The operator of a small airfield has to watch ground too far off for camera quadcopters to reach on their own batteries. An integrator, who adds the radio, relay computer and software for that one site, needs an unmanned, unarmed carrier aircraft to fit them to. It is a fixed-wing machine that takes off from a paved runway with two camera quadcopters, lets them go in flight, relays their pictures and lands again. The quadcopters are part of the delivery. They rise and land vertically; the carrier needn't.

A quadcopter must stay held if power fails, and the aircraft must report whether it is aboard. Letting one go must not upset the trim. A camera in the nose needs a clear view ahead. The integrator must reach the radio and computer without taking the wings off. Ground crew must be able to stop the propeller drive from outside, and the pilot from afar. The site has petrol and mains power. The aircraft is parked outdoors and meets passing showers. This is a middle-priced product: cost matters, but not before bringing the aircraft home.

| Target or limit | Value |
|---|---|
| Yearly volume | 25 aircraft |
| Load | two quadcopters, 1.7 kg each |
| Time in the air | 3 h |
| Mass with quadcopters, without fuel | at most 35 kg |
| Span and length, rigged | at most 4 m and 3 m |
| Longest piece, taken apart | 1.7 m |
| Stall speed, fully loaded | at most 75 km/h |
| Load factor, flight and landing | 4 g |
| Supply for equipment | 7.4 V; losing one source must not end the flight |
| Radio, over its ears | 132 x 70 x 32 mm |
| Computer, over its ears | 122 x 80 x 38 mm |

## Design

Three hours in the air settles the power plant first. At the mass limit plus some fuel, say 37.5 kg, the weight is 368 N. With a lift-to-drag ratio of 10, a cruise of 25 m/s and a propeller efficiency of 0.6, that takes 368 / 10 x 25 / 0.6 = 1.5 kW. Three hours are then 4.6 kWh, or 23 kg of battery at 200 Wh/kg, which leaves nothing for an aircraft. So it burns petrol. I expect 30 kg dry and 33 kg with fuel. Cruise then takes 1.3 kW, and at 0.6 kg/kWh three hours need 2.4 kg, or 3.2 litres.

Stall speed sets the wing. At 37.5 kg, 75 km/h and a lift coefficient of 1.3, I need 1.06 m². I take 1.2 m² on a 3.5 m span, with a 388 mm root chord and 283 mm at the tip. That needs no flaps, which saves two servos.

**Where two quadcopters can hang**

Each quadcopter measures 580 mm across its rotors and 394 mm along them. Side by side under the belly, at the balance point, they would foul the main legs. In tandem they need 788 mm, and there are only 734 mm between the nose tyre and the main leg. So one hangs under each wing, 693 mm out. Its centre is at 128 mm behind the leading edge, and I estimate the aircraft's centre of gravity at 142 mm. Dropping both therefore moves the balance by 3.4 x 14 / 26.6 = 2 mm. Dropping one leaves a roll moment of 17 N x 0.693 m = 12 N m, or 5 N at each aileron.

The nose camera rules out a tractor propeller. A pusher on a single fuselage would leave no place for the tail, so two booms pass outside the 762 mm propeller with 117 mm to spare. The quadcopters' rotor hubs sit 62 mm below the booms. A tailplane with two fins would need at least three surfaces. An inverted V needs two, with one servo each, and also ties the boom ends together. The propeller tip clears the ground by 99 mm, which allows about 14 degrees of rotation at take-off.

The engine sits far aft, so both supply batteries go into the nose. The tank lies near the balance point.

**A wing that comes apart**

The wing has a centre section, two inner panels and two outer panels. A 37 mm square aluminium tube with 2 mm walls runs through the middle three. Each outer panel brings a joiner of 31.75 mm square tube that slides into it with 1.25 mm of play. Two M6 bolts clamp the joiner to the spar's floor, and the outer of these also holds the boom.

At 4 g an outer panel lifts about 400 N at 1,070 mm out. At the boom bolt's hole the joiner sees 400 x 0.55 = 220 N m on a net modulus of 1,529 mm³, or 144 MPa. The centre spar is worse off. At the pod's side plates it also carries the inner panel's 166 N: 400 x 0.972 + 166 x 0.233 = 428 N m. Walls of 1.5 mm would give it 2,187 mm³, and 196 MPa against a yield of 240 MPa for 6061-T6. Aircraft practice asks that it survive 1.5 times this load, or 294 MPa, and the alloy is only sure to reach 260 MPa. With 2 mm walls round the same bore it has about 2,980 mm³ and sees 144 MPa, or 216 MPa at 1.5 times the load, for 0.2 kg more.

A moulded foam-and-glass sandwich would give a lighter skin, but needs a mould for every panel. At 25 aircraft a year I use 1 mm birch plywood, steamed over simple forms and glued to laser-cut ribs, spruce stringers and trailing-edge strips. The process asks for single curvature and bends no tighter than 10 mm, so every plywood nose in wing, tail and control surfaces has about that radius. The pod is doubly curved, so its shells are vacuum-formed polycarbonate over plywood frames that carry the loads. Saddles, tips, fairings and pylons are odd shapes in tens, and are printed in nylon powder.

The booms are 44 x 1 mm aluminium tube. A tail panel at full lift at 30 m/s gives 0.8 x 551 Pa x 0.145 m² = 64 N. At the rear bolt's holes that is 74 N m on about 1,010 mm³, or 74 MPa. Plugs inside keep the bolts from crushing the tube.

**Landing on plywood**

A main wheel takes 570 N upwards and 285 N of drag. The arch is 60 x 8 mm 7075-T6, cut flat and rolled. At its bolt holes the upward load gives 570 x 0.275 = 157 N m on 499 mm³, or 314 MPa. The drag's twist brings that to about 350 against roughly 500, before the crossed chain ties help. The axle stands out 30 mm to the wheel's centre: 637 N x 30 mm / 49.7 mm³ = 385 MPa, hence tempered alloy steel.

Drag on both wheels puts 169 N m into the plywood gear plate. Over the arch's own bolts, 32 mm apart, that would pull 2.6 kN at each. Two milled bearers spread the bolts to 112 mm and bring it down to 0.76 kN.

The nose wheel trails on a sprung leg. The spring's rate is 13 N/mm from a preload of 40 N, so 150 N uses at most about 8 of its 16 mm. Its guides must stay greased, because under full drag they would lock at a friction of 0.25.

**Moving surfaces, and holding on without power**

All eight servos are one bought type, rated at 2.5 N m. Arm and horn are both 30 mm. I estimate 0.5 N m at an aileron at 30 m/s. Steering needs about 35 N x 0.8 x 0.073 m = 2 N m, and a sprung rod gives at 3 N m to spare the gears.

A hook held shut by its servo would drop its load if power failed. Instead a steel bolt slides through a tongue on the quadcopter, and the weight bears across it. At 4 g the tongue pulls with 67 N. With friction of 0.4 on both sides the bolt needs 54 N, and the servo gives 2.5 / 0.03 = 83 N. A proximity sensor sees the tongue. Two M6 bolts carry each pylon from the joiner, because the band round the wing lies too flat to bear the load.

The engine is a bought 120 cc flat twin on four rubber bobbins, driving the propeller directly with 10 N m at 6,500 rpm, or 6.8 kW. Its cylinders stand out through notches in the pod for cooling. Wheels, motors, radios and fasteners are bought too.

Each quadcopter has a printed body, two aluminium tubes for its four arms, and peg legs. Its whip antenna hangs 24 mm below the feet, so its neck is a superelastic wire that folds on landing.

**Leads, assembly and service**

Two 32 Ah packs feed one board through fuses and ideal diodes. Flight takes 8 A, so either pack alone covers three hours with a quarter left. Leads run through holes in the ribs and inside the booms, with a coupling at each joint that comes apart.

The engine goes onto the firewall first, and the landing-gear box with its tank, the floor and the frames are built up forwards from there. Nose leg, electronics and centre wing follow, and the shells close round them. Batteries, main gear and propeller come last. Rigging goes inner panels, outer panels, booms, tail, pylons. The boom's front bolt reaches the joiner, so changing an outer panel means undoing that bolt too. The hatch opens over batteries, computer, radio and autopilot. The tank comes out forwards once the autopilot is off.

**Verdicts**

- Volume of 25: no process needs a costly tool, but one aircraft every two weeks isn't shown until the hours of work are added up.
- Two quadcopters of 1.7 kg: met by the layout; their mass is still to be weighed. They can rise vertically: hovering ideally takes 34 W a rotor, and each motor gives 0.15 N m at 18,000 rpm, or 283 W.
- Held without power, and reported: met by the bolt and sensor; release under load to be tested.
- Trim after release: met in pitch, 2 mm shift. The roll after dropping only one is for the ailerons to hold, and is to be tested.
- View ahead: met, the lens stands 2 mm ahead of the pod's nose.
- Three hours: to be tested. They need 3.2 litres, so a tank of 3.4 would leave hardly a reserve. Half an hour more takes 3.2 / 6 = 0.53 litres, so with something for the climb the tank holds 4 litres, at about 0.5 kg more when full. If the engine burns a tenth more than I assume, even that falls short, so its consumption at cruise power must be measured before the size is settled.
- Mass: met on my estimate of 30 kg.
- Span and length: met, 3.5 m and about 2.5 m.
- Longest piece: met, an outer panel with its joiner at 1.49 m.
- Stall: 66 km/h by calculation, to be tested.
- 4 g: met in flight by calculation, and to be proved by a load test. The centre spar has a factor of 240 / 144 = 1.7 on yield. Landing isn't shown until the nose leg has its own stress sum. The arch just holds: at 1.5 times the load it sees about 525 MPa before the ties help, and 7075-T6 is sure of about 540.
- Supply: met for the loss of a pack. The board itself is single.
- Radio and computer: met, both fit and are reached through the hatch. They are 132 and 122 mm wide, on a floor of 168 and a shelf of 136.
- Mains: a charger for the packs isn't in the model yet, and must be chosen.
- Stopping the engine: met, by an outside switch, by the autopilot, or by loss of power.
- Showers: to be tested. The pod has drains but no seals.
- Cost: not costed.
- Held while its engine is started: missed. Chocks and a tether must be delivered with the aircraft, for at 6.8 kW this propeller can pull up to (2 x 1.225 x 0.456 x 6,800²)^(1/3) = 372 N, and the aircraft weighs only 324 N. Where the tether grips the aircraft and the ground, and how it lets go, has still to be worked out. It must be too short to reach the propeller, and both must come away by cords pulled from beyond a wing tip.

Some weak spots stay open. The propeller's pitch speed is 0.254 x 6,500 / 60 = 27.5 m/s, close to cruise, so its pitch must be settled in flight. There are no wheel brakes, so I must ask the buyer whether his runway is long enough without. Polycarbonate relies on its paint against petrol; that paint must be proved on a formed shell, or the plastic changed. With batteries and quadcopters out, the balance point comes almost over the main axle, and the tail must be propped, on a stand that has still to be drawn.

To the buyer: the model that follows has nothing to hold it at a stand. I can't release the aircraft for flight until the wing has passed its load test and the nose leg is shown to bear a landing, nor for a first engine run until it can be held.

design.py (build123d, millimetres) builds the pieces and their assembly, and ends with product, the parts list, where each made piece names the folder of its shop programs. Its other words: bodies: what moves as one, the first standing still; joins: how the copies of a body hold; joints: a tree, each at 0 in the pose drawn; stops: copies that meet at the end of a range; loops: pins that close a linkage; rolls: how it runs on the floor; springs: their two ends; cables: drawn only; order: each copy with the way it comes from, and how far; show: about six seconds of the product at work; along: threaded on before the wire is fixed; yearly: how many are made in a year; spec: the ratings, loads, sizes and flows of such a product; drives: what moves each axis; tools: tool points with their payload; balances: it walks, flies, swims or balances. Part 1 of 5:

FILE: design.py
"""Twin-boom carrier aircraft with a camera quadcopter under each wing.

x runs to port, y aft from the wing's leading edge, z up from the runway.
"""
import math
from functools import cache

from build123d import *


GLUE = 0.1  # bond line
PRESS = 0.04  # oversize of a pressed sleeve
SLIP = 0.4  # play on each side where a printed piece slides
SEAM = 1  # open joint between panels
SKIN = 1
NOSE_BEND = 10  # the tightest bend of that plywood sets the noses of wing, tail and control surfaces
RIB, PLY, THICK_PLY = 4, 6, 9  # plywood
PILOT, PLASTIC_PILOT, CLEAR_3 = 2, 2.3, 3.4  # holes for 2.9 tapping screws: in wood, in nylon, clear
WEBBING, WEBBING_THICK, TUBE_WALL = 25, 1.5, 1

# Wing. Sections are the inside of the skin, from the trailing edge under the wing and back over it:
# share of the chord aft, share of the chord up, radius at that corner.
SPAN, ROOT_X, JOINT_X, TIP_X = 3500, 130, 533, 1680
WING_Z, CHORD, TIP_CHORD, SWEEP, TIP_RISE = 562, 388, 283, 55, 14
AIRFOIL = [(1, 0, 0), (0.17, 0, 330), (0.055, 0.014, 80), (0, 0.032, NOSE_BEND), (0, 0.08, NOSE_BEND), (0.035, 0.104, 45),
           (0.105, 0.13, 110), (0.22, 0.149, 240), (0.35, 0.15, 270), (0.5, 0.134, 550), (0.66, 0.104, 200), (1, 0.0006, 0)]
TIP_ROWS = [(0, 0, 0, 0, 1), (22, 3, 2, 2, 0.93), (42, 14, 7, 9, 0.75), (58, 42, 18, 21, 0.47), (70, 100, 48, 35, 0.14)]  # out, off the nose, off the tail, up, thickness
SPAR_Y, JOINER_UP, SPAR, SPAR_WALL, SPAR_ROUND = 115, 31, 37, 2, 3
JOINER, JOINER_WALL, JOINER_ROUND, JOINER_X = 31.75, 1.6, 2.5, (280, 1290)  # 1 1/4 inch square tube
SPAR_UP = JOINER_UP - JOINER / 2 - SPAR_WALL + SPAR / 2  # the joiner has 1.25 of play for the tubes' scatter, and two bolts clamp it to the spar's floor
WING_BOLT_X, NUT_BLOCK, JOINER_NOSE = 310, (18, 28), (16, 12)  # side and height; lead-in and spigot
TIP_SPAR, TIP_SPAR_X = (27, 18), (1190, TIP_X)
TIP_SPAR_UP = JOINER_UP + JOINER / 2 - JOINER_WALL - GLUE - TIP_SPAR[1] / 2
DOWEL, DOWEL_Y, DOWEL_UP, DOWEL_X = 12, 280, 17, 560
STRINGER, STRINGERS = (8, 4), [(0.41, 0), (0.65, 0), (0.29, 1), (0.6, 1)]  # share of the chord, and 1 under the upper skin
EDGE_STRIP, EDGE_GAP, WING_WEDGE = (3, 19), 0.2, 8.46  # the strip that closes a trailing edge lies so far ahead of it
INNER_RIBS = (ROOT_X + SEAM + RIB / 2, 330)
OUTER_RIBS = (JOINT_X + SEAM + RIB / 2, 693, 752, 905, 1070, 1280, 1480, TIP_X - RIB / 2)
LEAD_Y, LEAD_UP = 175, 24  # way of the leads through the ribs
LID, LID_Y, LID_LIP, LID_THICK = (160, 116), 212, 12, 2  # in the top of the centre wing, over the hoses and the wings' plugs

# Control surfaces and their linkage
AILERON_X, AILERON_LENGTH, AILERON_NOSE, AILERON_WEDGE, AILERON_HORN = 764, 906, NOSE_BEND, 8.48, 204
AILERON_HINGES = (30, 450, AILERON_LENGTH - 30)
AILERON_THROW, RUDDER_THROW, STEER_THROW, THROTTLE_THROW, LATCH_THROW = 20, 25, 30, 75, 46
SHAFT, LUG, HINGE_REACH, SHROUD = 5, 6, 18, 8  # hinge shaft, bracket's width, its reach, skin's edge ahead of the axis
SHAFT_COLLAR = (13, 8)  # a set screw in it holds the shaft, which goes in dry and can be drawn out
ARM, LINK, EYE, ARM_THICK = 30, 84, 6, 3  # servo arm and horn, link between centres, length of a pin's shoulder
COLLAR_FROM_HORN = RIB + GLUE + (SHAFT_COLLAR[1] - EYE) / 2
SERVO_TOP, SERVO_EAR, SERVO_BASE = 8, (15.5, 18), 44  # standard servo 40 x 20, from the plane of its link
SERVO_HOLES = [(y, z) for y in (-34, 14) for z in (-5, 5)]  # standard servo pattern 48 x 10
BAY, BAY_AT, BAY_DEPTH, HATCH_THICK = (58, 62), (17, -10), 11, 2
BAY_SCREWS = [(x, y) for x in (-37, 37) for y in (-21, 21)]

# Booms and tail
BOOM_X, BOOM_Z, BOOM, BOOM_WALL, BOOM_Y = 520, 537, 44, 1, (95, 1510)
BOOM_BOLTS, BOOM_LEAD, BOOM_LEAD_Y, BOOM_SEAT, BOOM_RIB, BOOM_NOSE, TAIL_BOLT_Y = (SPAR_Y, 320), 14, 208, 14, 24, 34, 1440
TAIL_Y, TAIL_ANGLE, TAIL_STUB, TAIL_CHORD, TAIL_HALF = 1416, 37, 45, 258, 14
TAIL_RUN = BOOM_X / math.cos(math.radians(TAIL_ANGLE))
TAIL_PANEL = TAIL_RUN - 2 * TAIL_STUB
TAIL_SIDE = [(TAIL_CHORD, 0.1, 0), (155, TAIL_HALF, 200), (50, TAIL_HALF, 330), (18, 12, 70), (0, 8.07, NOSE_BEND)]
TAIL_SECTION = [(y, -z, r) for y, z, r in TAIL_SIDE] + TAIL_SIDE[::-1]
RUDDER_NOSE, RUDDER_WEDGE, RUDDER_LENGTH = NOSE_BEND, 7.69, 556
RUDDER_HINGES, RUDDER_HORN = (30, RUDDER_LENGTH - 30), RUDDER_LENGTH / 2 - BAY_AT[0]
TAIL_HINGE_Y = TAIL_CHORD - RUDDER_NOSE / math.sin(math.radians(RUDDER_WEDGE))
TAIL_SPAR, TAIL_SPAR_Y, TAIL_SOCKET = 16, 48, 20
TAIL_RIBS = (RIB / 2 - TAIL_PANEL / 2, -60, 60, TAIL_PANEL / 2 - RIB / 2)
FAIRING, FAIRING_Y = 49, (1400, 1700)

# Pod: y, half width, belly, crown, widest line, fullness above and below it
POD_ROWS = [(-822, 125, 318, 626, 395, 2.2, 2.6), (-600, 125, 318, 626, 405, 2.3, 3.2), (-420, 125, 320, 626, 420, 2.4, 3.8),
            (-250, 125, 322, 623, 435, 2.6, 4.2), (-80, 125, 324, 619, 450, 3, 4.5), (60, 125, 326, 622, 460, 3.8, 4.5),
            (220, 124, 329, 606, 465, 4.5, 4.5), (350, 119, 332, 586, 465, 4.5, 4.5), (500, 109, 338, 570, 465, 4.5, 4.5)]
NOSE_Y, POD_END = POD_ROWS[0][0], 470
NOSE_ROUND = {"side": (300, 2.2), "crown": (400, 2.2), "belly": (150, 2.6)}  # length and fullness of the nose
POD_WALL, KEEL = 1.5, 0.03
KEEL_TAPE, DRAINS = (40, 0.5), [(28, 92), (28, 338)]  # at the low ends of the tank's bay and of the cowl
BLEND_UNDER, BLEND_OVER, BLEND_NOSE = (310, 30, 9), (40, 12, 4), 32  # at the wing's root: length from its nose, fade, height on the pod; reach ahead of the nose
BLEND_GAP = 0.6  # the wing bends clear of the root fairing
HATCH_Y, HATCH_Z, HATCH_SLOPE, HATCH_GAP = -80, 486, 5, 0.6
DECK_END, NOTCH_Y, NOTCH_HALF = 70, 335, 52
FRONT_Y, FRAMES_Y, RING_Y, SPAR_FRAME_Y, FIREWALL_Y = -742, (-520, -330), -70, 77, 322.5
FLOOR_Z, FLOOR_HALF, SHELF_Z, SIDE_X = 362, 84, 398, 95  # undersides
HATCH_PINS, HATCH_PIN_Z, CLASP_Y = (-30, 30), 443, -133
HATCH_PIN = (6, 12)  # ISO 2338; the tips end inside the nose frame, which is the batteries' forward stop
CAMERA, CAMERA_Z, CAMERA_SCREW = 20, 395, (13, 368)
VENTS = [(18, 444), (-34, 444), (-93, 444), (258, 522), (230, 519)]
STUB_Y, VEE_Y, RANGER_X, RANGER_Y = -16, -295, 32, -465  # the height finder looks down behind all that the nose wheel sweeps
SWITCH_AT, MASTER_AT, FILLER_AT, BREATHER_AT = (-200, 430), (-245, 430), (151, 527), (245, 388)  # on the port side
FILLER_PLATE, FILLER_HOLE, FILLER_GRIP = 44, 25, 3
MAST_AT, PUCK_AT, PITOT, PITOT_UP = (290, 143), (612, 155), 5, 21

# Power plant
THRUST_Z, ENGINE_Y, CYLINDER_Y, HUB_Y, PROPELLER, PROPELLER_HUB, PROPELLER_POSE = 480, 385, 90, 215, 762, 30, 19
ENGINE_FEET = [(x, z) for x in (-38, 38) for z in (-32, 32)]  # four M6
ENGINE_MOUNTS = [(x, z) for x in (-64, 64) for z in (-32, 32)]  # their nuts are reached through the cylinders' notches
ENGINE_PLATE, BOBBIN, BOBBIN_STUD, PROPELLER_BOLTS = 4, 20, 13, 15
STANDOFF = ENGINE_Y - ENGINE_PLATE - BOBBIN - FIREWALL_Y - THICK_PLY / 2
SILENCER_AT, SILENCER_BOLTS = (77, 118, -48), (-21, 21)
CARB_Y, CARB_DOWN, CARB_BOLTS = 35, 60, (-20, 20)
IGNITION_Z, IGNITION_EARS = 541, (-42, 42)
TANK, TANK_Y, TANK_WALL, TANK_ROUND, TANK_NECK, PAD = (160, 200, 146), 190, 3, 25, (32, 28), 6  # 4 litres; it comes out forward once the autopilot is off

# Landing gear
GEAR_Y, ARCH_TOP, ARCH_HALF, ARCH_RADIUS, ARCH_THICK, ARCH_WIDE = 232, 328, 305, 190, 8, 60
GEAR_X, BEARER, BEARER_EAR = 60, (16, 136, 24), 10  # two bearers spread the wheels' drag along the gear plate: width, length, depth
GEAR_BOLTS, BEARER_BOLTS = ([(x, y) for x in (-GEAR_X, GEAR_X) for y in (-apart, apart)] for apart in (16, 56))  # four M6 each
TIE_TOP_X, TIE_LOW_Z, TIE_APART, EYE_RISE = 100, 132, 7, 14
EYE_PLATE, EYE_BOLTS, EYE_RING = (16, 40, 4), (-13, 13), (9, 2.75)  # two M5; radius of the ring and of its bar
MAIN_WHEEL, NOSE_WHEEL = (130, 46, 84), (110, 36, 68)  # diameter, width, rim
TRACK, HUB_HALF, AXLE, AXLE_GRIP = 670, 17, 8, 55
LEG_Y, TRAIL, LEG, LEG_BORE, SLEEVE_BORE, LEG_JOURNAL, LEG_Z = -660, 73, 22, 16, 17, 20, (155, 383)
HOUSING, HOUSING_Z, HOUSING_BOLTS, BUSH, BUSH_FLANGE = 34, (326, 373), 25, 24, 1.8
LEG_PLATE, LEG_BEARER_X, LEG_BEARER_Z, LEG_BEARER_TENON = (76, 3), 41, 334, (340, FLOOR_Z - 12 - GLUE)
PISTON, SLEEVE, STROKE, GUIDE, GUIDE_AHEAD = 12, 20, 16, 10, 24  # the springing
PISTON_SHANK, PISTON_RING = 15, (LEG_BORE - 0.25, PISTON - 2 * PRESS, 12)  # ring and sleeve guide the piston 102 apart, against a trail of 73
SPRING_OUTER, SPRING_WIRE, SPRING_COILS, SPRING_FREE, SPRING_FITTED = 14.5, 2.4, 14, 67, 64  # 40 N as fitted, 250 N at full stroke
COLLAR, CROWN, FORK = 10, 8, 4
CROWN_TOP = LEG_Z[0] - STROKE
SEAT_Z, GREASE_Z = 337, (296, 313)  # two set screws close the leg's grease holes

# Equipment
BATTERY, BATTERY_Y = (62, 126, 82), -671  # 32 Ah: either pack alone lasts the three hours at 8 A, with a quarter in reserve
BOARD, BOARD_Y, BOARD_THICK, BOARD_RISE = (150, 100), -425, 1.6, 8
BOARD_HOLES = [(x, y) for x in (-70, 70) for y in (-45, 45)]
SERVO_SOCKETS = ["port aileron", "port ruddervator", "port latch", "steering", "throttle", "starboard latch", "starboard ruddervator", "starboard aileron"]
SOCKETS = {**{name: (49 - 14 * k, 38) for k, name in enumerate(SERVO_SOCKETS)}, "port pack": (40, -40), "starboard pack": (-40, -40), "autopilot": (0, 18),
           "logic": (66, 20), "spare logic": (0, -42), "radio": (66, 0), "computer": (66, -20), "ignition": (-66, 20), "switch": (-66, 0), "master": (0, -20)}
PACK_FUSES = [(x + 3.6, y + 16) for name, (x, y) in SOCKETS.items() if name.endswith("pack")]  # each holder has a peg of 2.4
UNITS = {"Radio": (-262, 110, 70, 26), "Autopilot": (-165, 94, 48, 18), "Computer": (-561, 100, 80, 32)}  # y, width, length, height

# Pylons and quadcopters
PYLON_X, PYLON_Z, PYLON_HALF, PYLON_Y, PYLON_WALL, SADDLE_UP = 693, 468, 44, (-83, 87), 2.5, 89
PYLON_SCREWS = [(y, z) for y in (-76, 80) for z in (7, 74)]
PYLON_BOLTS, PYLON_BOSS = (-27, 27), 14  # the band lies too flat under the wing to bear 4 g, so two M6 go up into the joiner
LATCH_AT, BOLT, BOLT_Z, SLIDER = (-6, -38, 54), 4, (5, 11), (57, 36)  # the bolt's tall rear end runs between two rails, with its pin between them
TONGUE, TONGUE_TAPER = (14, 4, 17), 30  # its top and its height; the taper is wider than nylon's angle of friction, so that drag and cocking push it out
SWAY_PAD, SWAY_PAD_Y, SWAY_GAP = (50, 14, 3), 55, 2  # foam between pylon and quadcopter, squeezed by a third
QUAD_Y, QUAD_Z, QUAD_DROP, ROTOR_X, ROTOR_Y, ROTOR = 128, 408, 150, 200, 107, 180
QUAD_ARM, QUAD_SOCKET, QUAD_BODY, QUAD_FLOOR, QUAD_DECK, QUAD_WALL, SKID_DOWN = 22, 27, (100, 270), -16, 22, 2, 24
QUAD_SCREWS = [(x, y) for x in (-43, 43) for y in (-86, 86)]
MOTOR_UP, MOTOR_HIGH, MOTOR_BOLTS = 14, 24, 9.5  # four M3 on a circle of 19
QUAD_PACK, QUAD_PACK_Y, STACK_Y, STACK_HOLES = (66, 124, 44), -16, 70, 30.5  # flight controller pattern 30.5
QUAD_PANEL, QUAD_PLUG, QUAD_PLUG_Y, INSERT = (62, 9), (22, 40, 11), 24, (4, 6)  # the switch to starboard and the charging socket to port; XT90; M3
CLOCK_PIN, CLOCK_X, ARM_RECEIVER_X = (3, 6), (58, ROTOR_X - 40), -133  # pins set the arms in the body and the motors upright
AERIAL_AT, AERIAL_WAY, WHIP_AT, WHIP_WAY = (-32, 124, QUAD_DECK), (-0.1, 0.87, 0.48), (8, -122, QUAD_FLOOR), (0, -0.6, -0.8)
WHIP_D, WHIP_FERRULE, WHIP_CAP = 5, 16, 24  # the stiff ferrule lies wholly in the body's boss, above the feet
WHIP_NECK, WHIP_NECK_D, WHIP_FOLD = 32, 2, 40  # superelastic wire of 0.5 in a rubber sleeve, which the ground folds up between the legs

ADD, CUT, KEEP = Mode.ADD, Mode.SUBTRACT, Mode.INTERSECT
X, Y, Z = Vector(1, 0, 0), Vector(0, 1, 0), Vector(0, 0, 1)


# ---------------------------------------------------------------- features

def sin(degrees):
    return math.sin(math.radians(degrees))


def cos(degrees):
    return math.cos(math.radians(degrees))


def both(half):
    return -half, half


def block(x, y, z, mode=ADD):
    """A box between two values on each axis."""
    add(Solid.make_box(x[1] - x[0], y[1] - y[0], z[1] - z[0], Plane((x[0], y[0], z[0]))), mode=mode)


def rod(start, way, length, d, mode=ADD):
    """A round boss, or a hole."""
    add(Solid.make_cylinder(d / 2, length, Plane(Vector(start), z_dir=Vector(way))), mode=mode)


def turned(*profile, axis=Axis.Z, mode=ADD):
    """A revolved outline of (radius, place along the axis)."""
    out = Z if axis.direction.X else X
    revolve(Face(Wire.make_polygon([axis.position + out * r + axis.direction * s for r, s in profile])), axis, mode=mode)


def facing(point, way):
    """A place whose z points that way."""
    way = Vector(way).normalized()
    across = Y if abs(way.X) > 0.9 else X
    return Plane(Vector(point), x_dir=across - way * across.dot(way), z_dir=way).location


def ring_of(radius, count, start=0):
    return [(radius * cos(start + k * 360 / count), radius * sin(start + k * 360 / count)) for k in range(count)]


def mirrored(piece):
    with BuildPart() as other:
        mirror(piece, Plane.YZ)
    return other.part


def contour(corners, off):
    """Flats and tangent bends through corners (y, z, radius), clockwise, moved outward by off."""
    points = [Vector(y, z) for y, z, _ in corners]
    outs = [Z.cross(b - a).normalized() for a, b in zip(points, points[1:])]
    edges, last = [], points[0] + outs[0] * off
    for point, (_, _, radius), before, after in zip(points[1:], corners[1:], outs, outs[1:]):
        middle = (before + after).normalized()
        centre = point - middle * radius / middle.dot(before)
        start, through, end = (centre + way * (radius + off) for way in (before, middle, after))
        edges += [Edge.make_line(last, start), Edge.make_three_point_arc(start, through, end)]
        last = end
    return edges + [Edge.make_line(last, points[-1] + outs[-1] * off)]


def filled(corners, off=0.0):
    """All that lies inside a contour."""
    edges = contour(corners, off)
    ends = edges[-1] @ 1, edges[0] @ 0
    face = Face(Wire(edges + ([Edge.make_line(*ends)] if (ends[0] - ends[1]).length > 1e-6 else [])))
    return face if face.normal_at().Z > 0 else -face


def sheet_section(corners, thick):
    """The section of a sheet that lies round a contour."""
    inner, outer = contour(corners, 0), contour(corners, thick)
    face = Face(Wire([*inner, Edge.make_line(inner[-1] @ 1, outer[-1] @ 1), *outer[::-1], Edge.make_line(outer[0] @ 0, inner[0] @ 0)]))
    return face if face.normal_at().Z > 0 else -face


def heights(corners, y):
    """Lower and upper side of a section at y."""
    found = [a[1] + (b[1] - a[1]) * (y - a[0]) / (b[0] - a[0]) for a, b in zip(corners, corners[1:]) if a[0] != b[0] and (a[0] - y) * (b[0] - y) <= 0]
    return min(found), max(found)


def shortened(corners, y):
    """A section without its tail behind y."""
    low, high = heights(corners, y)
    return [(y, low, 0), *corners[1:-1], (y, high, 0)]


def window(corners, front, back, rim):
    """A lightening hole in a rib."""
    (a, b), (c, d) = heights(corners, front), heights(corners, back)
    with BuildSketch() as hole:
        Polygon((front, a + rim), (back, c + rim), (back, d - rim), (front, b - rim), align=None)
        fillet(hole.vertices(), 4)
    return hole.sketch


def flat(thick):
    """The plane on which a flat piece is drawn."""
    return Plane.XY.offset(-thick / 2)


def square_tube(size, wall, radius, length):
    with BuildPart() as tube:
        with BuildSketch(Plane.YZ.offset(-length / 2)):
            RectangleRounded(size, size, radius)
            RectangleRounded(size - 2 * wall, size - 2 * wall, radius - wall, mode=CUT)
        extrude(amount=length)
    return tube.part


def round_tube(d, wall, length):
    with BuildPart() as tube:
        with BuildSketch(Plane.YZ.offset(-length / 2)):
            Circle(d / 2)
            Circle(d / 2 - wall, mode=CUT)
        extrude(amount=length)
    return tube.part


def chamfered_bar(d, length, wall=None):
    """A length of rod or thin tube with a lead-in at each end."""
    with BuildPart() as bar:
        with BuildSketch(Plane.YZ.offset(-length / 2)):
            Circle(d / 2)
            if wall:
                Circle(d / 2 - wall, mode=CUT)
        extrude(amount=length)
        chamfer(bar.edges().filter_by(GeomType.CIRCLE).group_by(SortBy.RADIUS)[-1], 0.5)
    return bar.part


def spacer(d, bore, length):
    with BuildPart() as piece:
        turned((bore / 2, 0), (d / 2, 0), (d / 2, length), (bore / 2, length))
    return piece.part


def drill(holes):
    """Cuts holes given as (mouth, direction, diameter, depth)."""
    for mouth, way, d, depth in holes:
        rod(mouth, way, depth, d, CUT)


def strap(corners):
    """A closed loop of webbing round a contour."""
    with BuildPart() as loop:
        with BuildSketch(Plane.YZ):
            add(filled(corners, WEBBING_THICK))
            add(filled(corners), mode=CUT)
        extrude(amount=WEBBING / 2, both=True)
    return loop.part


def loop_round(length, low, high, radius):
    half = length / 2
    return [(0, low, 0), (-half, low, 0.5), (-half, high, radius), (half, high, radius), (half, low, 0.5), (0, low, 0)]


# ---------------------------------------------------------------- wing

def airfoil(x):
    """The wing's section at x, with heights from the flat underside of the root."""
    out = max(0, (x - JOINT_X) / (TIP_X - JOINT_X))
    chord = CHORD + (TIP_CHORD - CHORD) * out
    return [(SKIN + SWEEP * out + y * chord, TIP_RISE * out + z * chord, r) for y, z, r in AIRFOIL]


def wing_body(x0, x1, off):
    return Solid.make_loft([(Plane.YZ.offset(x) * filled(airfoil(x), off)).outer_wire() for x in (x0, x1)], ruled=True)


def wing_top(x, y):
    """Height of the outside of the upper skin."""
    return max(p.Y for edge in contour(airfoil(x), SKIN) for p in edge.find_intersection_points(Axis((y, 0, 0), Y)))


def on_wing(x, y):
    """A place on top of the wing whose z points out of it."""
    return facing((x, y, wing_top(x, y)), (wing_top(x - 1, y) - wing_top(x + 1, y), wing_top(x, y - 1) - wing_top(x, y + 1), 2))


def stringer_place(x0, x1, share, upper):
    """The middle of a stringer that lies along the inside of the skin; its z points into the wing."""
    def point(x, share):
        section = airfoil(x)
        y = section[3][0] + share * (section[0][0] - section[3][0])
        return Vector(x, y, heights(section, y)[upper])

    start, end = point(x0, share), point(x1, share)
    inward = (end - start).cross(point(x0, share + 0.01) - start).normalized() * (1 - 2 * upper)
    return Plane((start + end) / 2 + inward * (GLUE + STRINGER[1] / 2), x_dir=end - start, z_dir=inward).location


INNER_STRINGER_X, OUTER_STRINGER_X = (ROOT_X + SEAM, BOOM_X - BOOM_RIB / 2 - GLUE), (JOINT_X + 2 * SEAM, TIP_X - 2 * SEAM)


@cache
def make_stringer(x0, x1):
    with BuildPart() as stringer:
        Box(x1 - x0, *STRINGER)
    return stringer.part


def edge_section(wedge):
    """Ahead of a trailing edge at the origin, between two skins that each slope by wedge."""
    thin, thick = ((-ahead, EDGE_GAP / 2 + ahead * sin(wedge) / cos(wedge) - GLUE) for ahead in EDGE_STRIP)
    return [thin, thick, (thick[0], -thick[1]), (thin[0], -thin[1])]


@cache
def make_edge_strip(wedge, length):
    """Both edges of a skin are glued to it, which closes the torsion box"""
    with BuildPart() as strip:
        with BuildSketch(Plane.YZ):
            Polygon(*edge_section(wedge), align=None)
        extrude(amount=length / 2, both=True)
    return strip.part


def edge_place(x0, x1):
    """The middle of the wing's trailing edge between two stations."""
    start, end = (Vector(x, airfoil(x)[0][0], airfoil(x)[0][1] + EDGE_GAP / 2) for x in (x0, x1))
    return Plane((start + end) / 2, x_dir=end - start, z_dir=(end - start).cross(Y)).location * Rot(-WING_WEDGE, 0, 0)


CENTRE_EDGE_X, INNER_EDGE_X, OUTER_EDGE_X = both(ROOT_X), (ROOT_X + SEAM, JOINT_X), (JOINT_X + 3, AILERON_X - 5)


def aileron_datum():
    """x along the hinge from the aileron's inner end, z square to the wing's underside."""
    root, tip = (Vector(x, *airfoil(x)[0][:2]) for x in (AILERON_X, TIP_X))
    along = (tip - root).normalized()
    edge = Plane(root, x_dir=along, z_dir=along.cross(Y)).location
    return edge * Pos(-3, -AILERON_NOSE * cos(AILERON_WEDGE) / sin(AILERON_WEDGE), AILERON_NOSE)


AILERON_DATUM = aileron_datum()
AILERON_SERVO = Pos(AILERON_HORN, -LINK, 0)
RUDDER_DATUM = Pos(-RUDDER_LENGTH / 2, TAIL_HINGE_Y, 0)
RUDDER_DROP = TAIL_HALF + SKIN - BAY_DEPTH
RUDDER_SERVO = Pos(RUDDER_HORN, -math.sqrt(LINK ** 2 - RUDDER_DROP ** 2), -RUDDER_DROP)
BAY_DATUM = Pos(*BAY_AT, -BAY_DEPTH)


def cut_servo_bay(hinge, servo):
    """Opening and screw holes for a servo hatch, and room for the horn to swing forward."""
    with BuildSketch() as bay:
        RectangleRounded(*BAY, 3)
        with Locations(*BAY_SCREWS):
            Circle(CLEAR_3 / 2, mode=ADD)
        with Locations((0, -servo.position.Y - BAY_AT[1] - SHROUD)):
            RectangleRounded(34, 18, 2)
    extrude(hinge * servo * BAY_DATUM * Pos(0, 0, -1) * bay.sketch, amount=8, mode=CUT)


LID_SCREWS = [on_wing(x, LID_Y + y) * Pos(0, 0, LID_THICK - GLUE - SKIN) for x in both(LID[0] / 2 - 30) for y in both(LID[1] / 2 - 7)]


def lid_outline(grow=0):
    with BuildSketch() as outline:
        RectangleRounded(LID[0] + 2 * grow, LID[1] + 2 * grow, 16 + grow)
    return Pos(0, LID_Y, 25) * outline.sketch


def lid_layer(inner, outer, grow):
    """A layer of the wing's top, between two distances from the inside of the skin."""
    for off, mode in ((outer, ADD), (inner, CUT)):
        extrude(Plane.YZ * filled(shortened(airfoil(0), 320), off), amount=ROOT_X, both=True, mode=mode)
    extrude(lid_outline(grow), amount=40, mode=KEEP)


@cache
def make_lid_frame():
    """Bonded under the opening; the lid lies on its lip"""
    with BuildPart() as frame:
        lid_layer(-6 - GLUE, -GLUE, 8)
        extrude(lid_outline(-LID_LIP), amount=40, mode=CUT)
        for place in LID_SCREWS:
            rod((place * Pos(0, 0, -LID_THICK - 1)).position, -Plane(place).z_dir, 8, 8)
            rod(place.position, -Plane(place).z_dir, 12, PLASTIC_PILOT, CUT)
    return frame.part


@cache
def make_lid():
    with BuildPart() as lid:
        lid_layer(-GLUE, LID_THICK - GLUE, -2 * SLIP)
        drill([through(place, CLEAR_3) for place in LID_SCREWS])
    return lid.part


@cache
def make_centre_skin():
    with BuildPart() as skin:
        extrude(Plane.YZ * sheet_section(airfoil(0), SKIN), amount=ROOT_X, both=True)
        with BuildSketch(Plane.XY.offset(-2)):  # the side plates and the leads come up through here
            with Locations((0, (SPAR_FRAME_Y + FIREWALL_Y) / 2)):
                RectangleRounded(2 * SIDE_X + PLY + 4, FIREWALL_Y - SPAR_FRAME_Y - 2, 2)
        extrude(amount=8, mode=CUT)
        extrude(lid_outline(), amount=40, mode=CUT)
    return skin.part


@cache
def make_inner_skin(side=1):
    with BuildPart() as skin:
        extrude(Plane.YZ.offset(ROOT_X + SEAM) * sheet_section(airfoil(0), SKIN), amount=JOINT_X - ROOT_X - SEAM)
        drill([((BOOM_X, y, -2), Z, 6.6, 4) for y in BOOM_BOLTS] + [((BOOM_X, BOOM_LEAD_Y, -2), Z, BOOM_LEAD, 4), ((WING_BOLT_X, SPAR_Y, -2), Z, 14, 4)])
        if side < 0:  # lead of the raked antenna, and the pitot tube
            drill([((*MAST_AT, 50), Z, 7, 15), ((BOOM_X, -2, PITOT_UP), Y, PITOT + 0.4, 6)])
    return skin.part if side > 0 else mirrored(skin.part)


@cache
def make_outer_skin(side=1):
    with BuildPart() as skin:
        loft([Plane.YZ.offset(x) * sheet_section(airfoil(x), SKIN) for x in (JOINT_X + SEAM, TIP_X)], ruled=True)
        with BuildSketch() as bay:  # the aileron's bay; both edges are cut square to the sheet
            Polygon((-SHROUD, -20), (90, -20), (90, 20), (-SHROUD + 6.5, 20), (-SHROUD, -1), align=None)
        extrude(AILERON_DATUM * Plane.YZ.offset(-1.5).location * bay.sketch, amount=AILERON_LENGTH + 3, mode=CUT)
        cut_servo_bay(AILERON_DATUM, AILERON_SERVO)
        drill([((PYLON_X + x, SPAR_Y, -2), Z, PYLON_BOSS + 1, 8) for x in PYLON_BOLTS])
        if side > 0:  # lead of the satellite receiver
            drill([((*PUCK_AT, 50), Z, 7, 15)])
    return skin.part if side > 0 else mirrored(skin.part)


def web_face_y(x):
    """Front face of the aileron's web at x."""
    plane = Plane(AILERON_DATUM)
    point = plane.from_local_coords((0, -HINGE_REACH - RIB, 0))
    return point.Y + (x - point.X) * plane.x_dir.Y / plane.x_dir.X


@cache
def make_rib(x):
    """The rib at x; in the aileron's span it ends at the web."""
    section = airfoil(x + RIB / 2)
    nose, tail = section[3][0], section[0][0]
    short = AILERON_X < x < AILERON_X + AILERON_LENGTH
    back = web_face_y(x + RIB / 2) - 0.05 if short else tail - EDGE_STRIP[1] - 1
    with BuildPart() as rib:
        with BuildSketch(flat(RIB)):
            add(filled(shortened(section, back), -GLUE))
            if x < JOINER_X[1]:
                size, up = (SPAR, SPAR_UP) if x < JOINT_X else (JOINER, JOINER_UP)
                with Locations((SPAR_Y, up)):
                    RectangleRounded(size + 2 * GLUE, size + 2 * GLUE, 2.5, mode=CUT)
            else:
                with Locations((SPAR_Y, TIP_SPAR_UP)):
                    Rectangle(TIP_SPAR[0] + 2 * GLUE, TIP_SPAR[1] + 2 * GLUE, mode=CUT)
            if x < DOWEL_X:
                with Locations((DOWEL_Y, DOWEL_UP)):
                    Circle(DOWEL / 2 + GLUE, mode=CUT)
            if x < JOINER_X[1]:
                add(window(section, nose + 22, SPAR_Y - 27, 7), mode=CUT)
            add(window(section, SPAR_Y + 27, tail - 125 if x < AILERON_X else tail - 104, 9), mode=CUT)
            for share, upper in STRINGERS:
                along = Plane(stringer_place(x, x + RIB, share, upper))
                with Locations(Pos(along.origin.Y, along.origin.Z) * Rot(0, 0, Y.get_signed_angle(along.y_dir, X)) * Pos(0, -2)):
                    Rectangle(STRINGER[0] + 0.6, STRINGER[1] + 4.3, mode=CUT)
            if x > AILERON_X + AILERON_LENGTH:  # the hinge shaft goes in through the last rib
                end = (AILERON_DATUM * Pos(x - AILERON_X, 0, 0)).position
                with Locations((end.Y, end.Z)):
                    Circle(4, mode=CUT)
        extrude(amount=RIB)
    return rib.part


BOOM_RIB_HOLES = [((BOOM_BOLTS[0], 0, 0), Y, 6.6, 16), ((BOOM_LEAD_Y, 0, 0), Y, BOOM_LEAD, 8), ((0, PITOT_UP, 0), X, PITOT + 0.1, 20)]
BOOM_RIB_TAP = ((BOOM_BOLTS[1], 0, 0), Y, 6, 24)


@cache
def make_boom_rib():
    """Machined end rib of an inner panel, which carries the boom"""
    section = airfoil(0)
    with BuildPart() as rib:
        with BuildSketch(flat(BOOM_RIB)):
            add(filled(shortened(section, 345), -GLUE))
            with Locations((SPAR_Y, SPAR_UP)):
                RectangleRounded(SPAR + 2 * GLUE, SPAR + 2 * GLUE, 3.1, mode=CUT)
            with Locations((DOWEL_Y, DOWEL_UP)):
                Circle(DOWEL / 2 + GLUE, mode=CUT)
            for front, back in ((16, 48), (52, 92), (138, 186), (190, 226), (230, 268)):
                add(window(section, front, back, 4), mode=CUT)
        extrude(amount=BOOM_RIB)
        drill([*BOOM_RIB_HOLES, BOOM_RIB_TAP])
    return rib.part


SPAR_HOLES = [((side * x, 0, -SPAR / 2), Z, 6.6, 4) for side in both(1) for x in (WING_BOLT_X, BOOM_X)]
JOINER_MIDDLE, JOINER_ROOM = sum(JOINER_X) / 2, JOINER - 2 * JOINER_WALL - 2 * GLUE
NUT_BLOCKS_X = (WING_BOLT_X, BOOM_X, *(PYLON_X + x for x in PYLON_BOLTS))
JOINER_HOLES = [((x - JOINER_MIDDLE, 0, -JOINER / 2), Z, 6.6, 4) for x in NUT_BLOCKS_X]
NUT_BLOCK_TAP = ((0, 0, 0), Z, 6, NUT_BLOCK[1])


@cache
def make_centre_spar():
    with BuildPart() as spar:
        add(square_tube(SPAR, SPAR_WALL, SPAR_ROUND, 2 * JOINT_X))
        drill(SPAR_HOLES)
    return spar.part


@cache
def make_joiner():
    with BuildPart() as joiner:
        add(square_tube(JOINER, JOINER_WALL, JOINER_ROUND, JOINER_X[1] - JOINER_X[0]))
        drill(JOINER_HOLES)
    return joiner.part


@cache
def make_nut_block():
    """Bonded into the joiner: two take the pylon, one the wing's bolt, and one the boom's"""
    side, high = NUT_BLOCK
    with BuildPart() as nut:
        block(both(side / 2), both(side / 2), (0, high))
        drill([NUT_BLOCK_TAP])
    return nut.part


@cache
def make_nut_strip():
    """Spaces the nut blocks from the joiner's nose, so that they go in as one"""
    with BuildPart() as strip:
        with BuildSketch(flat(RIB)):
            opening((4, NUT_BLOCKS_X[-1] - JOINER_X[0] + 20), *both(JOINER_ROOM / 2 - GLUE), mode=ADD)
            for x in NUT_BLOCKS_X:
                mortise([x - JOINER_X[0] + dx for dx in both(NUT_BLOCK[0] / 2)], *both(NUT_BLOCK[0] / 2))
        extrude(amount=RIB)
    return strip.part


@cache
def make_joiner_nose():
    """Leads the joiner into the spar; its shoulder stops on the tube's end"""
    lead_in, spigot = JOINER_NOSE
    with BuildPart() as nose:
        for x, size in ((0, JOINER - 0.4), (-lead_in, JOINER - 9)):
            with BuildSketch(Plane.YZ.offset(x)):
                RectangleRounded(size, size, JOINER_ROUND)
        loft()
        with BuildSketch(Plane.YZ):
            RectangleRounded(JOINER_ROOM, JOINER_ROOM, 2)
        extrude(amount=spigot)
        chamfer(nose.edges().group_by(Axis.X)[-1], 0.8)
        block((4 - GLUE, spigot), both(JOINER), both(RIB / 2 + GLUE), CUT)
    return nose.part


@cache
def make_tip_spar():
    with BuildPart() as spar:
        Box(TIP_SPAR_X[1] - TIP_SPAR_X[0], *TIP_SPAR)
    return spar.part


def make_dowel():
    return chamfered_bar(DOWEL, 2 * DOWEL_X, TUBE_WALL)


@cache
def make_wing_tip(side=1):
    """Its underside sweeps up to meet the top."""
    section = airfoil(TIP_X)
    nose, tail = section[3][0], section[0][0]

    def station(row, corners, off):
        out, fore, aft, up, thick = row
        points = [edge @ 0.5 for edge in contour(corners, off)]
        first, last = contour(corners, off)[0], contour(corners, off)[-1]
        points = [*(first @ t for t in (0, 0.25, 0.5, 0.75, 0.93)), *points[1:-1], *(last @ t for t in (0.15, 0.6, 1))]
        shrink = 1 - (fore + aft) / (tail - nose)
        points = [Vector(out, nose + fore + (p.X - nose) * shrink, TIP_RISE + up + (p.Y - TIP_RISE) * thick) for p in points]
        return Face(Wire([Edge.make_spline(points), Edge.make_line(points[-1], points[0])]))

    with BuildPart() as tip:
        loft([station(row, section, SKIN) for row in TIP_ROWS])
        loft([station(row, shortened(section, tail - 25), -1.5) for row in ((-1, 0, 0, 0, 1), TIP_ROWS[1], TIP_ROWS[2], (54, 36, 18, 18, 0.5))], mode=CUT)
        hinge = Plane(Pos(-TIP_X, 0, 0) * AILERON_DATUM * Pos(AILERON_LENGTH, 0, 0))
        rod(hinge.origin, hinge.x_dir, 100, SHAFT + 1, CUT)  # the aileron's shaft is drawn out through here
    return tip.part if side > 0 else mirrored(tip.part)


# ---------------------------------------------------------------- control surfaces

def flap_section(nose, wedge, droop):
    """Inside of a control surface round its hinge axis."""
    tail = nose / sin(wedge)
    half = (tail + nose) * sin(wedge) / cos(wedge) + 0.2
    radius = (half - 0.01) * cos(45 + wedge / 2) / sin(45 + wedge / 2)  # the nose is one bend
    corners = [(tail, -0.2, 0), (-nose, -half, radius), (-nose, half, radius), (tail, 0.2, 0)]
    return [(y * cos(droop) + z * sin(droop), z * cos(droop) - y * sin(droop), r) for y, z, r in corners]


AILERON_SECTION = flap_section(AILERON_NOSE, AILERON_WEDGE, AILERON_WEDGE)
RUDDER_SECTION = flap_section(RUDDER_NOSE, RUDDER_WEDGE, 0)


def nose_slot(section, under, over):
    """Runs right round the nose, and ends square to the sheet so far behind it."""
    (low, *_, high), (lower, *_, higher) = contour(section, -2), contour(section, 3)
    ends = [edge @ (1 - under / edge.length) for edge in (low, lower)] + [(-25, -25), (-25, 25)] + [edge @ (over / edge.length) for edge in (higher, high)]
    return Face(Wire.make_polygon(ends))


def flap_skin(section, length, hinges, horn):
    with BuildPart() as skin:
        extrude(Plane.YZ * sheet_section(section, SKIN), amount=length)
        for x in hinges:
            extrude(Plane.YZ.offset(x) * nose_slot(section, 1.5, 1.5), amount=LUG / 2 + 1, both=True, mode=CUT)
        extrude(Plane.YZ.offset(horn + (EYE + ARM_THICK) / 2) * nose_slot(section, 12.2, 1.5), amount=ARM_THICK / 2 + GLUE, both=True, mode=CUT)
        extrude(Plane.YZ.offset(horn - COLLAR_FROM_HORN) * nose_slot(section, 4, 1.5), amount=1.8, both=True, mode=CUT)  # for the set screw's key
    return skin.part


@cache
def make_aileron_skin(side=1):
    skin = flap_skin(AILERON_SECTION, AILERON_LENGTH, AILERON_HINGES, AILERON_HORN)
    return skin if side > 0 else mirrored(skin)


@cache
def make_ruddervator_skin(side=1):
    skin = flap_skin(RUDDER_SECTION, RUDDER_LENGTH, RUDDER_HINGES, RUDDER_HORN)
    return skin if side > 0 else mirrored(skin)


def flap_rib(section):
    with BuildPart() as rib:
        with BuildSketch(flat(RIB)):
            add(filled(shortened(section, section[0][0] - EDGE_STRIP[1] - 1), -GLUE))
            Circle(SHAFT / 2 + GLUE, mode=CUT)
        extrude(amount=RIB)
    return rib.part


def make_aileron_rib():
    return flap_rib(AILERON_SECTION)


def make_ruddervator_rib():
    return flap_rib(RUDDER_SECTION)


def make_aileron_shaft():
    return chamfered_bar(SHAFT, AILERON_LENGTH)


def make_ruddervator_shaft():
    return chamfered_bar(SHAFT, RUDDER_LENGTH)


SHAFT_COLLAR_TAP = ((0, -SHAFT_COLLAR[0] / 2, SHAFT_COLLAR[1] / 2), Y, 3, SHAFT_COLLAR[0] / 2 - 1.5)


@cache
def make_shaft_collar():
    with BuildPart() as piece:
        add(spacer(SHAFT_COLLAR[0], SHAFT + 0.1, SHAFT_COLLAR[1]))
        drill([SHAFT_COLLAR_TAP])  # M3
    return piece.part


def web(length, height):
    """The spar that carries a control surface's hinges."""
    with BuildPart() as strip:
        with BuildSketch(flat(RIB)):
            Rectangle(length, height)
        extrude(amount=RIB)
    return strip.part


AILERON_WEB, AILERON_WEB_MIDDLE = (920, 25.6), 458
TAIL_WEB = (TAIL_PANEL, 24.9)


def make_aileron_web():
    return web(*AILERON_WEB)


def make_tail_web():
    return web(*TAIL_WEB)


HINGE_BORE = ((-LUG / 2, 0, 0), X, SHAFT + 0.1, LUG)


@cache
def make_hinge_bracket():
    """A nylon plain bearing on a foot that is bonded to the web"""
    with BuildPart() as bracket:
        block(both(16), (-HINGE_REACH + GLUE, -HINGE_REACH + 3), both(8))
        block(both(LUG / 2), (-HINGE_REACH + 2, 0), both(3.5))
        rod((-LUG / 2, 0, 0), X, LUG, 10)
        drill([HINGE_BORE])
    return bracket.part


@cache
def make_horn():
    with BuildPart() as horn:
        with BuildSketch(flat(ARM_THICK)):
            with BuildLine():
                Polyline((-6, 0), (-4.5, -ARM))
                ThreePointArc((-4.5, -ARM), (0, -ARM - 4.5), (4.5, -ARM))
                Polyline((4.5, -ARM), (11.8, -11), (11.8, 0), (6, 0))
                ThreePointArc((6, 0), (0, 6), (-6, 0))
            make_face()
            Circle(SHAFT / 2 + GLUE, mode=CUT)
            with Locations((0, -ARM)):
                Circle(1.5, mode=CUT)  # M3
        extrude(amount=ARM_THICK)
    return horn.part


@cache
def make_servo_hatch(side=1):
    """Carries a servo on its side; a blister covers the arm."""
    under = -BAY_DEPTH - HATCH_THICK
    with BuildPart() as hatch:
        with BuildSketch(Plane.YZ) as blister:
            with Locations((-5, under)):
                Ellipse(38, 25)
            with Locations((5.5, under)):
                Rectangle(21, 50)
            with Locations((-14, under - 15)):
                Rectangle(60, 31, mode=KEEP)
        extrude(amount=12, both=True)
        fillet([e for e in hatch.edges() if abs(abs(e.center().X) - 12) < 0.01 and e.center().Z < under - 5 and e.center().Y < 15], 6)
        with BuildSketch(Plane.XY.offset(under)):
            with Locations(BAY_AT):
                RectangleRounded(BAY[0] + 30, BAY[1] + 6, 5)
                with Locations(*BAY_SCREWS):
                    Circle(CLEAR_3 / 2, mode=CUT)
        extrude(amount=HATCH_THICK)
        for y in ((-38.5, -30.3), (10.3, 18.5)):
            block((SERVO_EAR[1], SERVO_EAR[1] + 12), y, (-BAY_DEPTH, 10))
        drill([((SERVO_EAR[1], y, z), X, PLASTIC_PILOT, 12) for y, z in SERVO_HOLES])
        with BuildSketch(Plane.YZ):  # room for the arm, open aft for the link
            Circle(ARM + 6)
            with Locations((12, -24)):
                Rectangle(24, 24)
            with Locations((-2, -24)):
                Rectangle(38, 30, mode=KEEP)
        extrude(amount=7.5, both=True, mode=CUT)
        rod((-13, 0, -ARM), X, 7, 7.5, CUT)  # way in for the link's pin
    return hatch.part if side > 0 else mirrored(hatch.part)


@cache
def make_servo_rail():
    with BuildPart() as rail:
        with BuildSketch(flat(PLY)):
            RectangleRounded(15, BAY[1] - 2, 2)
            with Locations(*[(0, y) for _, y in BAY_SCREWS[:2]]):
                Circle(PILOT / 2, mode=CUT)
        extrude(amount=PLY)
    return rail.part


@cache
def make_servo_case():
    with BuildPart() as case:
        with BuildSketch(Plane.YZ.offset(SERVO_TOP)):
            with Locations((-10, 0)):
                RectangleRounded(40, 20, 2)
        extrude(amount=SERVO_BASE - SERVO_TOP)
        block(SERVO_EAR, (-37.5, 17.5), both(9.5))
        drill([((SERVO_EAR[0], y, z), X, CLEAR_3, 3) for y, z in SERVO_HOLES] + [((SERVO_TOP, 0, 0), X, 6, 10)])
    return case.part


def lever(face):
    """An arm along -z with an M3 hole at its end."""
    with BuildSketch() as arm:
        Circle(6)
        Polygon((-6, 0), (-4, -ARM), (4, -ARM), (6, 0), align=None)
        with Locations((0, -ARM)):
            Circle(4)
            Circle(1.5, mode=CUT)
    extrude(Plane.YZ.offset(face) * arm.sketch, amount=ARM_THICK)


@cache
def make_servo_output():
    with BuildPart() as output:
        lever(EYE / 2)
        rod((EYE / 2 + ARM_THICK, 0, 0), X, SERVO_TOP - EYE / 2 - ARM_THICK - 0.1, 10)
        rod((EYE / 2, 0, 0), X, SERVO_TOP + 9.9 - EYE / 2, 5.9)  # 25-tooth spline
    return output.part


ROD_END, ROD_SCREWED = 18, 9
PUSHROD = LINK - 2 * (ROD_END - ROD_SCREWED)


@cache
def make_pushrod():
    with BuildPart() as bar:
        rod((0, 0, 0), Z, PUSHROD, 3)  # M3 at both ends
    return bar.part


@cache
def make_servo_saver():
    """The steering's rod. Its preloaded spring gives either way over 100 N, 3 N m at the leg, so that a side blow castors the wheel and spares the gears; drawn rigid"""
    end = ROD_SCREWED + 4
    with BuildPart() as bar:
        turned((0, 0), (1.5, 0), (1.5, end), (4, end + 1), (4, PUSHROD - end - 1), (1.5, PUSHROD - end), (1.5, PUSHROD), (0, PUSHROD))  # M3 at both ends
    return bar.part


@cache
def make_rod_end():
    with BuildPart() as end:
        rod((-2.9, 0, 0), X, 5.8, 10)
        rod((0, 0, 3), Z, ROD_END - 3, 5.4)
        drill([((-3, 0, 0), X, 4.1, 6), ((0, 0, ROD_END), -Z, 3, ROD_SCREWED + 2)])
    return end.part


@cache
def make_link_pin():
    with BuildPart() as pin:
        turned((0, -ARM_THICK), (1.5, -ARM_THICK), (1.5, 0), (2, 0), (2, EYE), (3.25, EYE), (3.25, EYE + 3), (0, EYE + 3))
        hex_socket(EYE + 3, 2, 2)
    return pin.part


# ---------------------------------------------------------------- booms and tail

BOOM_MIDDLE = sum(BOOM_Y) / 2
BOOM_HOLES = [*(((y - BOOM_MIDDLE, 0, BOOM / 2), -Z, d, 4) for y, d in ((BOOM_BOLTS[0], 6.6), (BOOM_BOLTS[1], 6.6), (BOOM_LEAD_Y, BOOM_LEAD), (TAIL_BOLT_Y, 4.5))),
              *(((y - BOOM_MIDDLE, 0, -BOOM / 2), Z, d, 4) for y, d in ((BOOM_BOLTS[0], 11), (BOOM_BOLTS[1], 11), (TAIL_BOLT_Y, 4.5)))]
BOOM_PLUG = (BOOM - 2 * BOOM_WALL - 0.1, 16)
BOOM_PLUG_LEADS, LEAD_BUSH, PLUG_LINK = both(12.5), 11, 10
BOOM_PLUG_HOLES = [((0, -BOOM / 2, 0), Y, 6.6, BOOM), *(((x, 0, BOOM_PLUG[1] / 2), -Z, d, BOOM_PLUG[1]) for x, d in zip(BOOM_PLUG_LEADS, (PLUG_LINK + 2 * GLUE, LEAD_BUSH)))]
PLUG_LINK_LENGTH = BOOM_BOLTS[1] - BOOM_BOLTS[0] + BOOM_PLUG[1]
BOOM_PLUG_SEAT = ((0, -BOOM / 2, 0), Y, 11, BOOM / 2 - BOOM_SEAT)


@cache
def make_boom():
    with BuildPart() as boom:
        add(round_tube(BOOM, BOOM_WALL, BOOM_Y[1] - BOOM_Y[0]))
        drill(BOOM_HOLES)
    return boom.part


@cache
def make_boom_plug():
    """Keeps a bolt from crushing the boom; the leads pass beside the bolt"""
    d, length = BOOM_PLUG
    with BuildPart() as plug:
        Cylinder(d / 2, length)
        chamfer(plug.edges().filter_by(GeomType.CIRCLE), 0.5)
        drill([*BOOM_PLUG_HOLES, BOOM_PLUG_SEAT])
    return plug.part


def make_plug_link():
    """Spaces and clocks a boom's two plugs, so that they go in as one until the nose seats"""
    return round_tube(PLUG_LINK, TUBE_WALL, PLUG_LINK_LENGTH)

@cache
def make_tail_plug():
    """Keeps the tail's bolt from crushing the boom"""
    d, length = BOOM_PLUG
    with BuildPart() as plug:
        Cylinder(d / 2 - GLUE, length)
        chamfer(plug.edges().filter_by(GeomType.CIRCLE), 0.5)
        drill([((0, -BOOM / 2, 0), Y, 4.5, BOOM), *BOOM_PLUG_HOLES[1:]])
    return plug.part


@cache
def make_lead_bush():
    """Keeps a lead from chafing in a boom plug"""
    outer, inner, length = LEAD_BUSH / 2 - GLUE / 2, LEAD_BUSH / 2 - 1.5, BOOM_PLUG[1]
    with BuildPart() as bush:
        turned((inner, -length), (outer, -length), (outer, 0), (outer + 1, 0), (outer + 1, 1), (inner, 1))
    return bush.part


@cache
def make_boom_saddle():
    top = WING_Z - SKIN - BOOM_Z
    with BuildPart() as saddle:
        with BuildSketch(Plane.XY.offset(top)):
            with Locations((0, sum(BOOM_BOLTS) / 2)):
                SlotCenterToCenter(BOOM_BOLTS[1] - BOOM_BOLTS[0] + 10, BOOM_RIB, rotation=90)
        extrude(amount=-8)
        rod((0, 0, 0), Y, 400, BOOM, CUT)
        rod((0, BOOM_LEAD_Y, BOOM / 2 - 3), Z, 13, BOOM_LEAD - 0.4)  # bush for the leads, through boom and rib
        drill([((0, y, 0), Z, d, 2 * top) for y, d in ((BOOM_BOLTS[0], 6.6), (BOOM_BOLTS[1], 6.6), (BOOM_LEAD_Y, BOOM_LEAD - 3))])
    return saddle.part


@cache
def make_boom_nose():
    """The pylon's lead comes out of its tip."""
    spigot, deep = BOOM / 2 - BOOM_WALL - GLUE, BOOM_BOLTS[0] - BOOM_PLUG[1] / 2 - BOOM_Y[0]
    with BuildPart() as nose:
        for radius, length, mode in ((BOOM / 2, BOOM_NOSE, ADD), (BOOM / 2 - 3, BOOM_NOSE - 3, CUT)):
            with BuildSketch(Plane.XZ):
                Ellipse(radius, length)
                Rectangle(radius, length, align=Align.MIN, mode=KEEP)
            revolve(axis=Axis.Z, mode=mode)
        turned((BOOM / 2 - 3, 0), (spigot, 0), (spigot, 1 - deep), (spigot - 0.6, -deep), (BOOM / 2 - 3, -deep))
        rod((0, 0, 20), Z, 20, 8, CUT)
    return nose.part


TAIL_FIXED = shortened(TAIL_SECTION, TAIL_HINGE_Y - SHROUD)
TAIL_LEAD_Y = 135


@cache
def make_tail_skin():
    with BuildPart() as skin:
        extrude(Plane.YZ * sheet_section(TAIL_FIXED, SKIN), amount=TAIL_PANEL / 2, both=True)
        cut_servo_bay(RUDDER_DATUM, RUDDER_SERVO)
    return skin.part


@cache
def make_tail_rib():
    with BuildPart() as rib:
        with BuildSketch(flat(RIB)):
            add(filled(TAIL_FIXED, -GLUE))
            opening((TAIL_HINGE_Y - HINGE_REACH - RIB - GLUE, TAIL_CHORD), *both(TAIL_HALF))
            with Locations((TAIL_SPAR_Y, 0)):
                Circle(TAIL_SPAR / 2 + GLUE, mode=CUT)
            add(window(TAIL_SECTION, 64, 152, 5.5), mode=CUT)
        extrude(amount=RIB)
    return rib.part


def make_tail_spar():
    return round_tube(TAIL_SPAR, TUBE_WALL, TAIL_PANEL + 2 * TAIL_SOCKET)


TAIL_HOLLOWS, TAIL_WALL = ((5, 38), (58, 116), (118, 172)), 0.3  # with the skin's thickness, the printed walls are 1.3


def tail_stub(face, way, length, section):
    """A hollow length of the tail's section with a hole as wide as the spar's bore, from its joint face on."""
    extrude(face * filled(section, SKIN), amount=way * length)
    for front, back in TAIL_HOLLOWS:
        extrude(face * window(TAIL_SECTION, front, back, TAIL_WALL), amount=way * length, mode=CUT)
    extrude(face * Pos(TAIL_SPAR_Y, 0) * Face(Wire.make_circle(TAIL_SPAR / 2 - TUBE_WALL)), amount=way * length, mode=CUT)


@cache
def make_tail_apex():
    slope = Rot(0, TAIL_ANGLE, 0)
    face = slope * Plane.YZ.offset(TAIL_STUB - GLUE).location
    with BuildPart() as apex:
        tail_stub(face, -1, TAIL_STUB + 25, TAIL_FIXED)
        extrude(face * Pos(TAIL_SPAR_Y, 0) * Face(Wire.make_circle(TAIL_SPAR / 2 + GLUE)), amount=-TAIL_SOCKET - 1, mode=CUT)
        split(bisect_by=Plane.YZ)
        mirror(about=Plane.YZ)
    return apex.part


@cache
def make_tail_fairing(side=1):
    """Slides over the end of a boom and carries the foot of a tail panel."""
    front, back, end = FAIRING_Y[0] - TAIL_Y, FAIRING_Y[1] - TAIL_Y, BOOM_Y[1] - TAIL_Y
    radius, socket = FAIRING / 2, BOOM / 2 + 0.25
    face = Rot(0, TAIL_ANGLE, 0) * Plane.YZ.offset(GLUE - TAIL_STUB).location
    with BuildPart() as fairing:
        with BuildSketch():
            with BuildLine():
                Polyline((0, back), (0, front), (radius - 1, front), (radius, front + 8), (radius, back - 110))
                Spline((radius, back - 110), (19, back - 40), (9, back - 7), (0, back), tangents=((0, 1), (-1, 0)))
            make_face()
        revolve(axis=Axis.Y)
        extrude(face * filled(TAIL_SECTION, SKIN), amount=TAIL_STUB)
        for fore, aft, depth in ((5, 38, 20), (58, 96, 20), (98, 150, 36), (152, 187, 36), (189, 224, 32)):
            extrude(face * window(TAIL_SECTION, fore, aft, TAIL_WALL), amount=depth, mode=CUT)
        extrude(face * Pos(TAIL_SPAR_Y, 0) * Face(Wire.make_circle(TAIL_SPAR / 2 + GLUE)), amount=TAIL_SOCKET + 0.3, mode=CUT)
        turned((0, front), (socket + 0.5, front), (socket, front + 1), (socket, end), (socket - 1.5, end), (radius - 1.3, end + 4), (radius - 1.3, back - 110),
               (22, back - 75), (17.7, back - 40), (12.5, back - 19), (7.6, back - 7.5), (0, back - 2), axis=Axis.Y, mode=CUT)
        for way in (Z, -Z):  # seats for the bolt's head and nut
            rod(Y * (TAIL_BOLT_Y - TAIL_Y) + way * (radius + 1), -way, radius + 0.7 - socket, 11)
            rod(Y * (TAIL_BOLT_Y - TAIL_Y) + way * (radius + 1), way, 15, 11, CUT)
        rod((0, TAIL_BOLT_Y - TAIL_Y, -40), Z, 80, 4.5, CUT)
    return fairing.part if side > 0 else mirrored(fairing.part)


# ---------------------------------------------------------------- pod

def pod_row(y, wall=0.0):
    """Half width, belly, crown, widest line and fullness at y, on smooth curves through the rows, closed toward the nose."""
    last = len(POD_ROWS) - 1
    k = min(sum(row[0] <= y for row in POD_ROWS[1:]), last - 1)
    before, a, b, after = (POD_ROWS[min(max(i, 0), last)] for i in range(k - 1, k + 3))
    step = b[0] - a[0]
    t = (y - a[0]) / step
    half, belly, crown, mid, above, below = (
        (1 + 2 * t) * (1 - t) ** 2 * a[i] + t * t * (3 - 2 * t) * b[i]
        + step * t * (1 - t) * ((1 - t) * (b[i] - before[i]) / (b[0] - before[0]) - t * (after[i] - a[i]) / (after[0] - a[0])) for i in range(1, 7))
    side, top, bottom = ((1 - max(0, 1 - max(y - NOSE_Y - wall, 1e-9) / (length - wall)) ** n) ** (1 / n) for length, n in NOSE_ROUND.values())
    above, below = (1 / (0.5 - math.log2((half * 2 ** (0.5 - 1 / n) - wall) / (half - wall))) for n in (above, below))  # an even wall at the shoulders
    return (half - wall) * side, mid - (mid - belly - wall) * bottom, mid + (crown - wall - mid) * top, mid, above, below


def pod_height(row, x, upper):
    """From the widest line to the crown or the belly; flat ones slope a little, so that the halves leave their tools."""
    half, belly, crown, mid, above, _ = row
    return crown - mid - KEEL * min(max(above - 2.5, 0), 1) * min(abs(x), half) if upper else mid - belly - KEEL * min(abs(x), half)


def pod_section(row):
    """A cross section in x and z, from the keel round to the keel."""
    half, _, _, mid, above, below = row
    points = []
    for k in range(49):
        across, up = sin(k * 7.5), -cos(k * 7.5)
        n = above if up > 0 else below
        full = (abs(across) ** n + abs(up) ** n) ** (-1 / n)
        x = half * across * full
        points.append(Vector(x, mid + up * full * pod_height(row, x, up > 0)))
    return Wire([Edge.make_spline(points, parameters=list(range(49)))])


@cache
def pod_body(wall=0.0):
    """The pod as one solid, or the room in it."""
    length = POD_ROWS[-1][0] - NOSE_Y
    stations = [NOSE_Y + wall + 0.1 + length * (k / 36) ** 2.2 for k in range(37)]
    return Solid.make_loft([Plane.XZ.offset(-y) * pod_section(pod_row(y, wall)) for y in stations])


def in_pod(point, wall):
    half, _, _, mid, above, below = row = pod_row(point.Y, wall)
    n, high = above if point.Z > mid else below, pod_height(row, point.X, point.Z > mid)
    return point.Y > NOSE_Y + wall and (abs(point.X) / half) ** n + abs((point.Z - mid) / high) ** n < 1


def pod_point(start, way, wall=0.0):
    """Where a line from inside the pod meets the shell."""
    near, far = Vector(start), Vector(start) + Vector(way) * 300
    for _ in range(30):
        middle = (near + far) / 2
        near, far = (middle, far) if in_pod(middle, wall) else (near, middle)
    return near


def on_pod(start, way):
    """A place on the shell whose z points out of it."""
    across = Plane(facing(start, way))
    point, a, b = (pod_point(Vector(start) + step, way) for step in (Vector(), across.x_dir, across.y_dir))
    return facing(point, (a - point).cross(b - point))


HATCH_DATUM = Pos(0, HATCH_Y, HATCH_Z) * Rot(HATCH_SLOPE, 0, 0)
FRAME_GAP = POD_WALL + GLUE


def seam_z(y):
    return HATCH_Z + (y - HATCH_Y) * sin(HATCH_SLOPE) / cos(HATCH_SLOPE)


CLASP_AT = on_pod((0, CLASP_Y, seam_z(CLASP_Y) - 22), X) * Pos(0, 0, GLUE)
KEEPER_AT = on_pod((0, CLASP_Y, seam_z(CLASP_Y) + 13), X)
CLASP_HOLES = (-9, 9)
SWITCH_PLACE, MASTER_PLACE, FILLER_PLACE, BREATHER_PLACE = (on_pod((0, *at), X) * Pos(0, 0, GLUE) for at in (SWITCH_AT, MASTER_AT, FILLER_AT, BREATHER_AT))
CAMERA_SCREW_AT = on_pod((CAMERA_SCREW[0], -700, CAMERA_SCREW[1]), -Y)
STUB_AT = on_pod((-0.5, STUB_Y, 500), Z) * Pos(0.5, 0, 0)


def through(place, d):
    """A hole through a shell at a place on it."""
    out = Plane(place).z_dir
    return place.position + out, -out, d, POD_WALL + 4
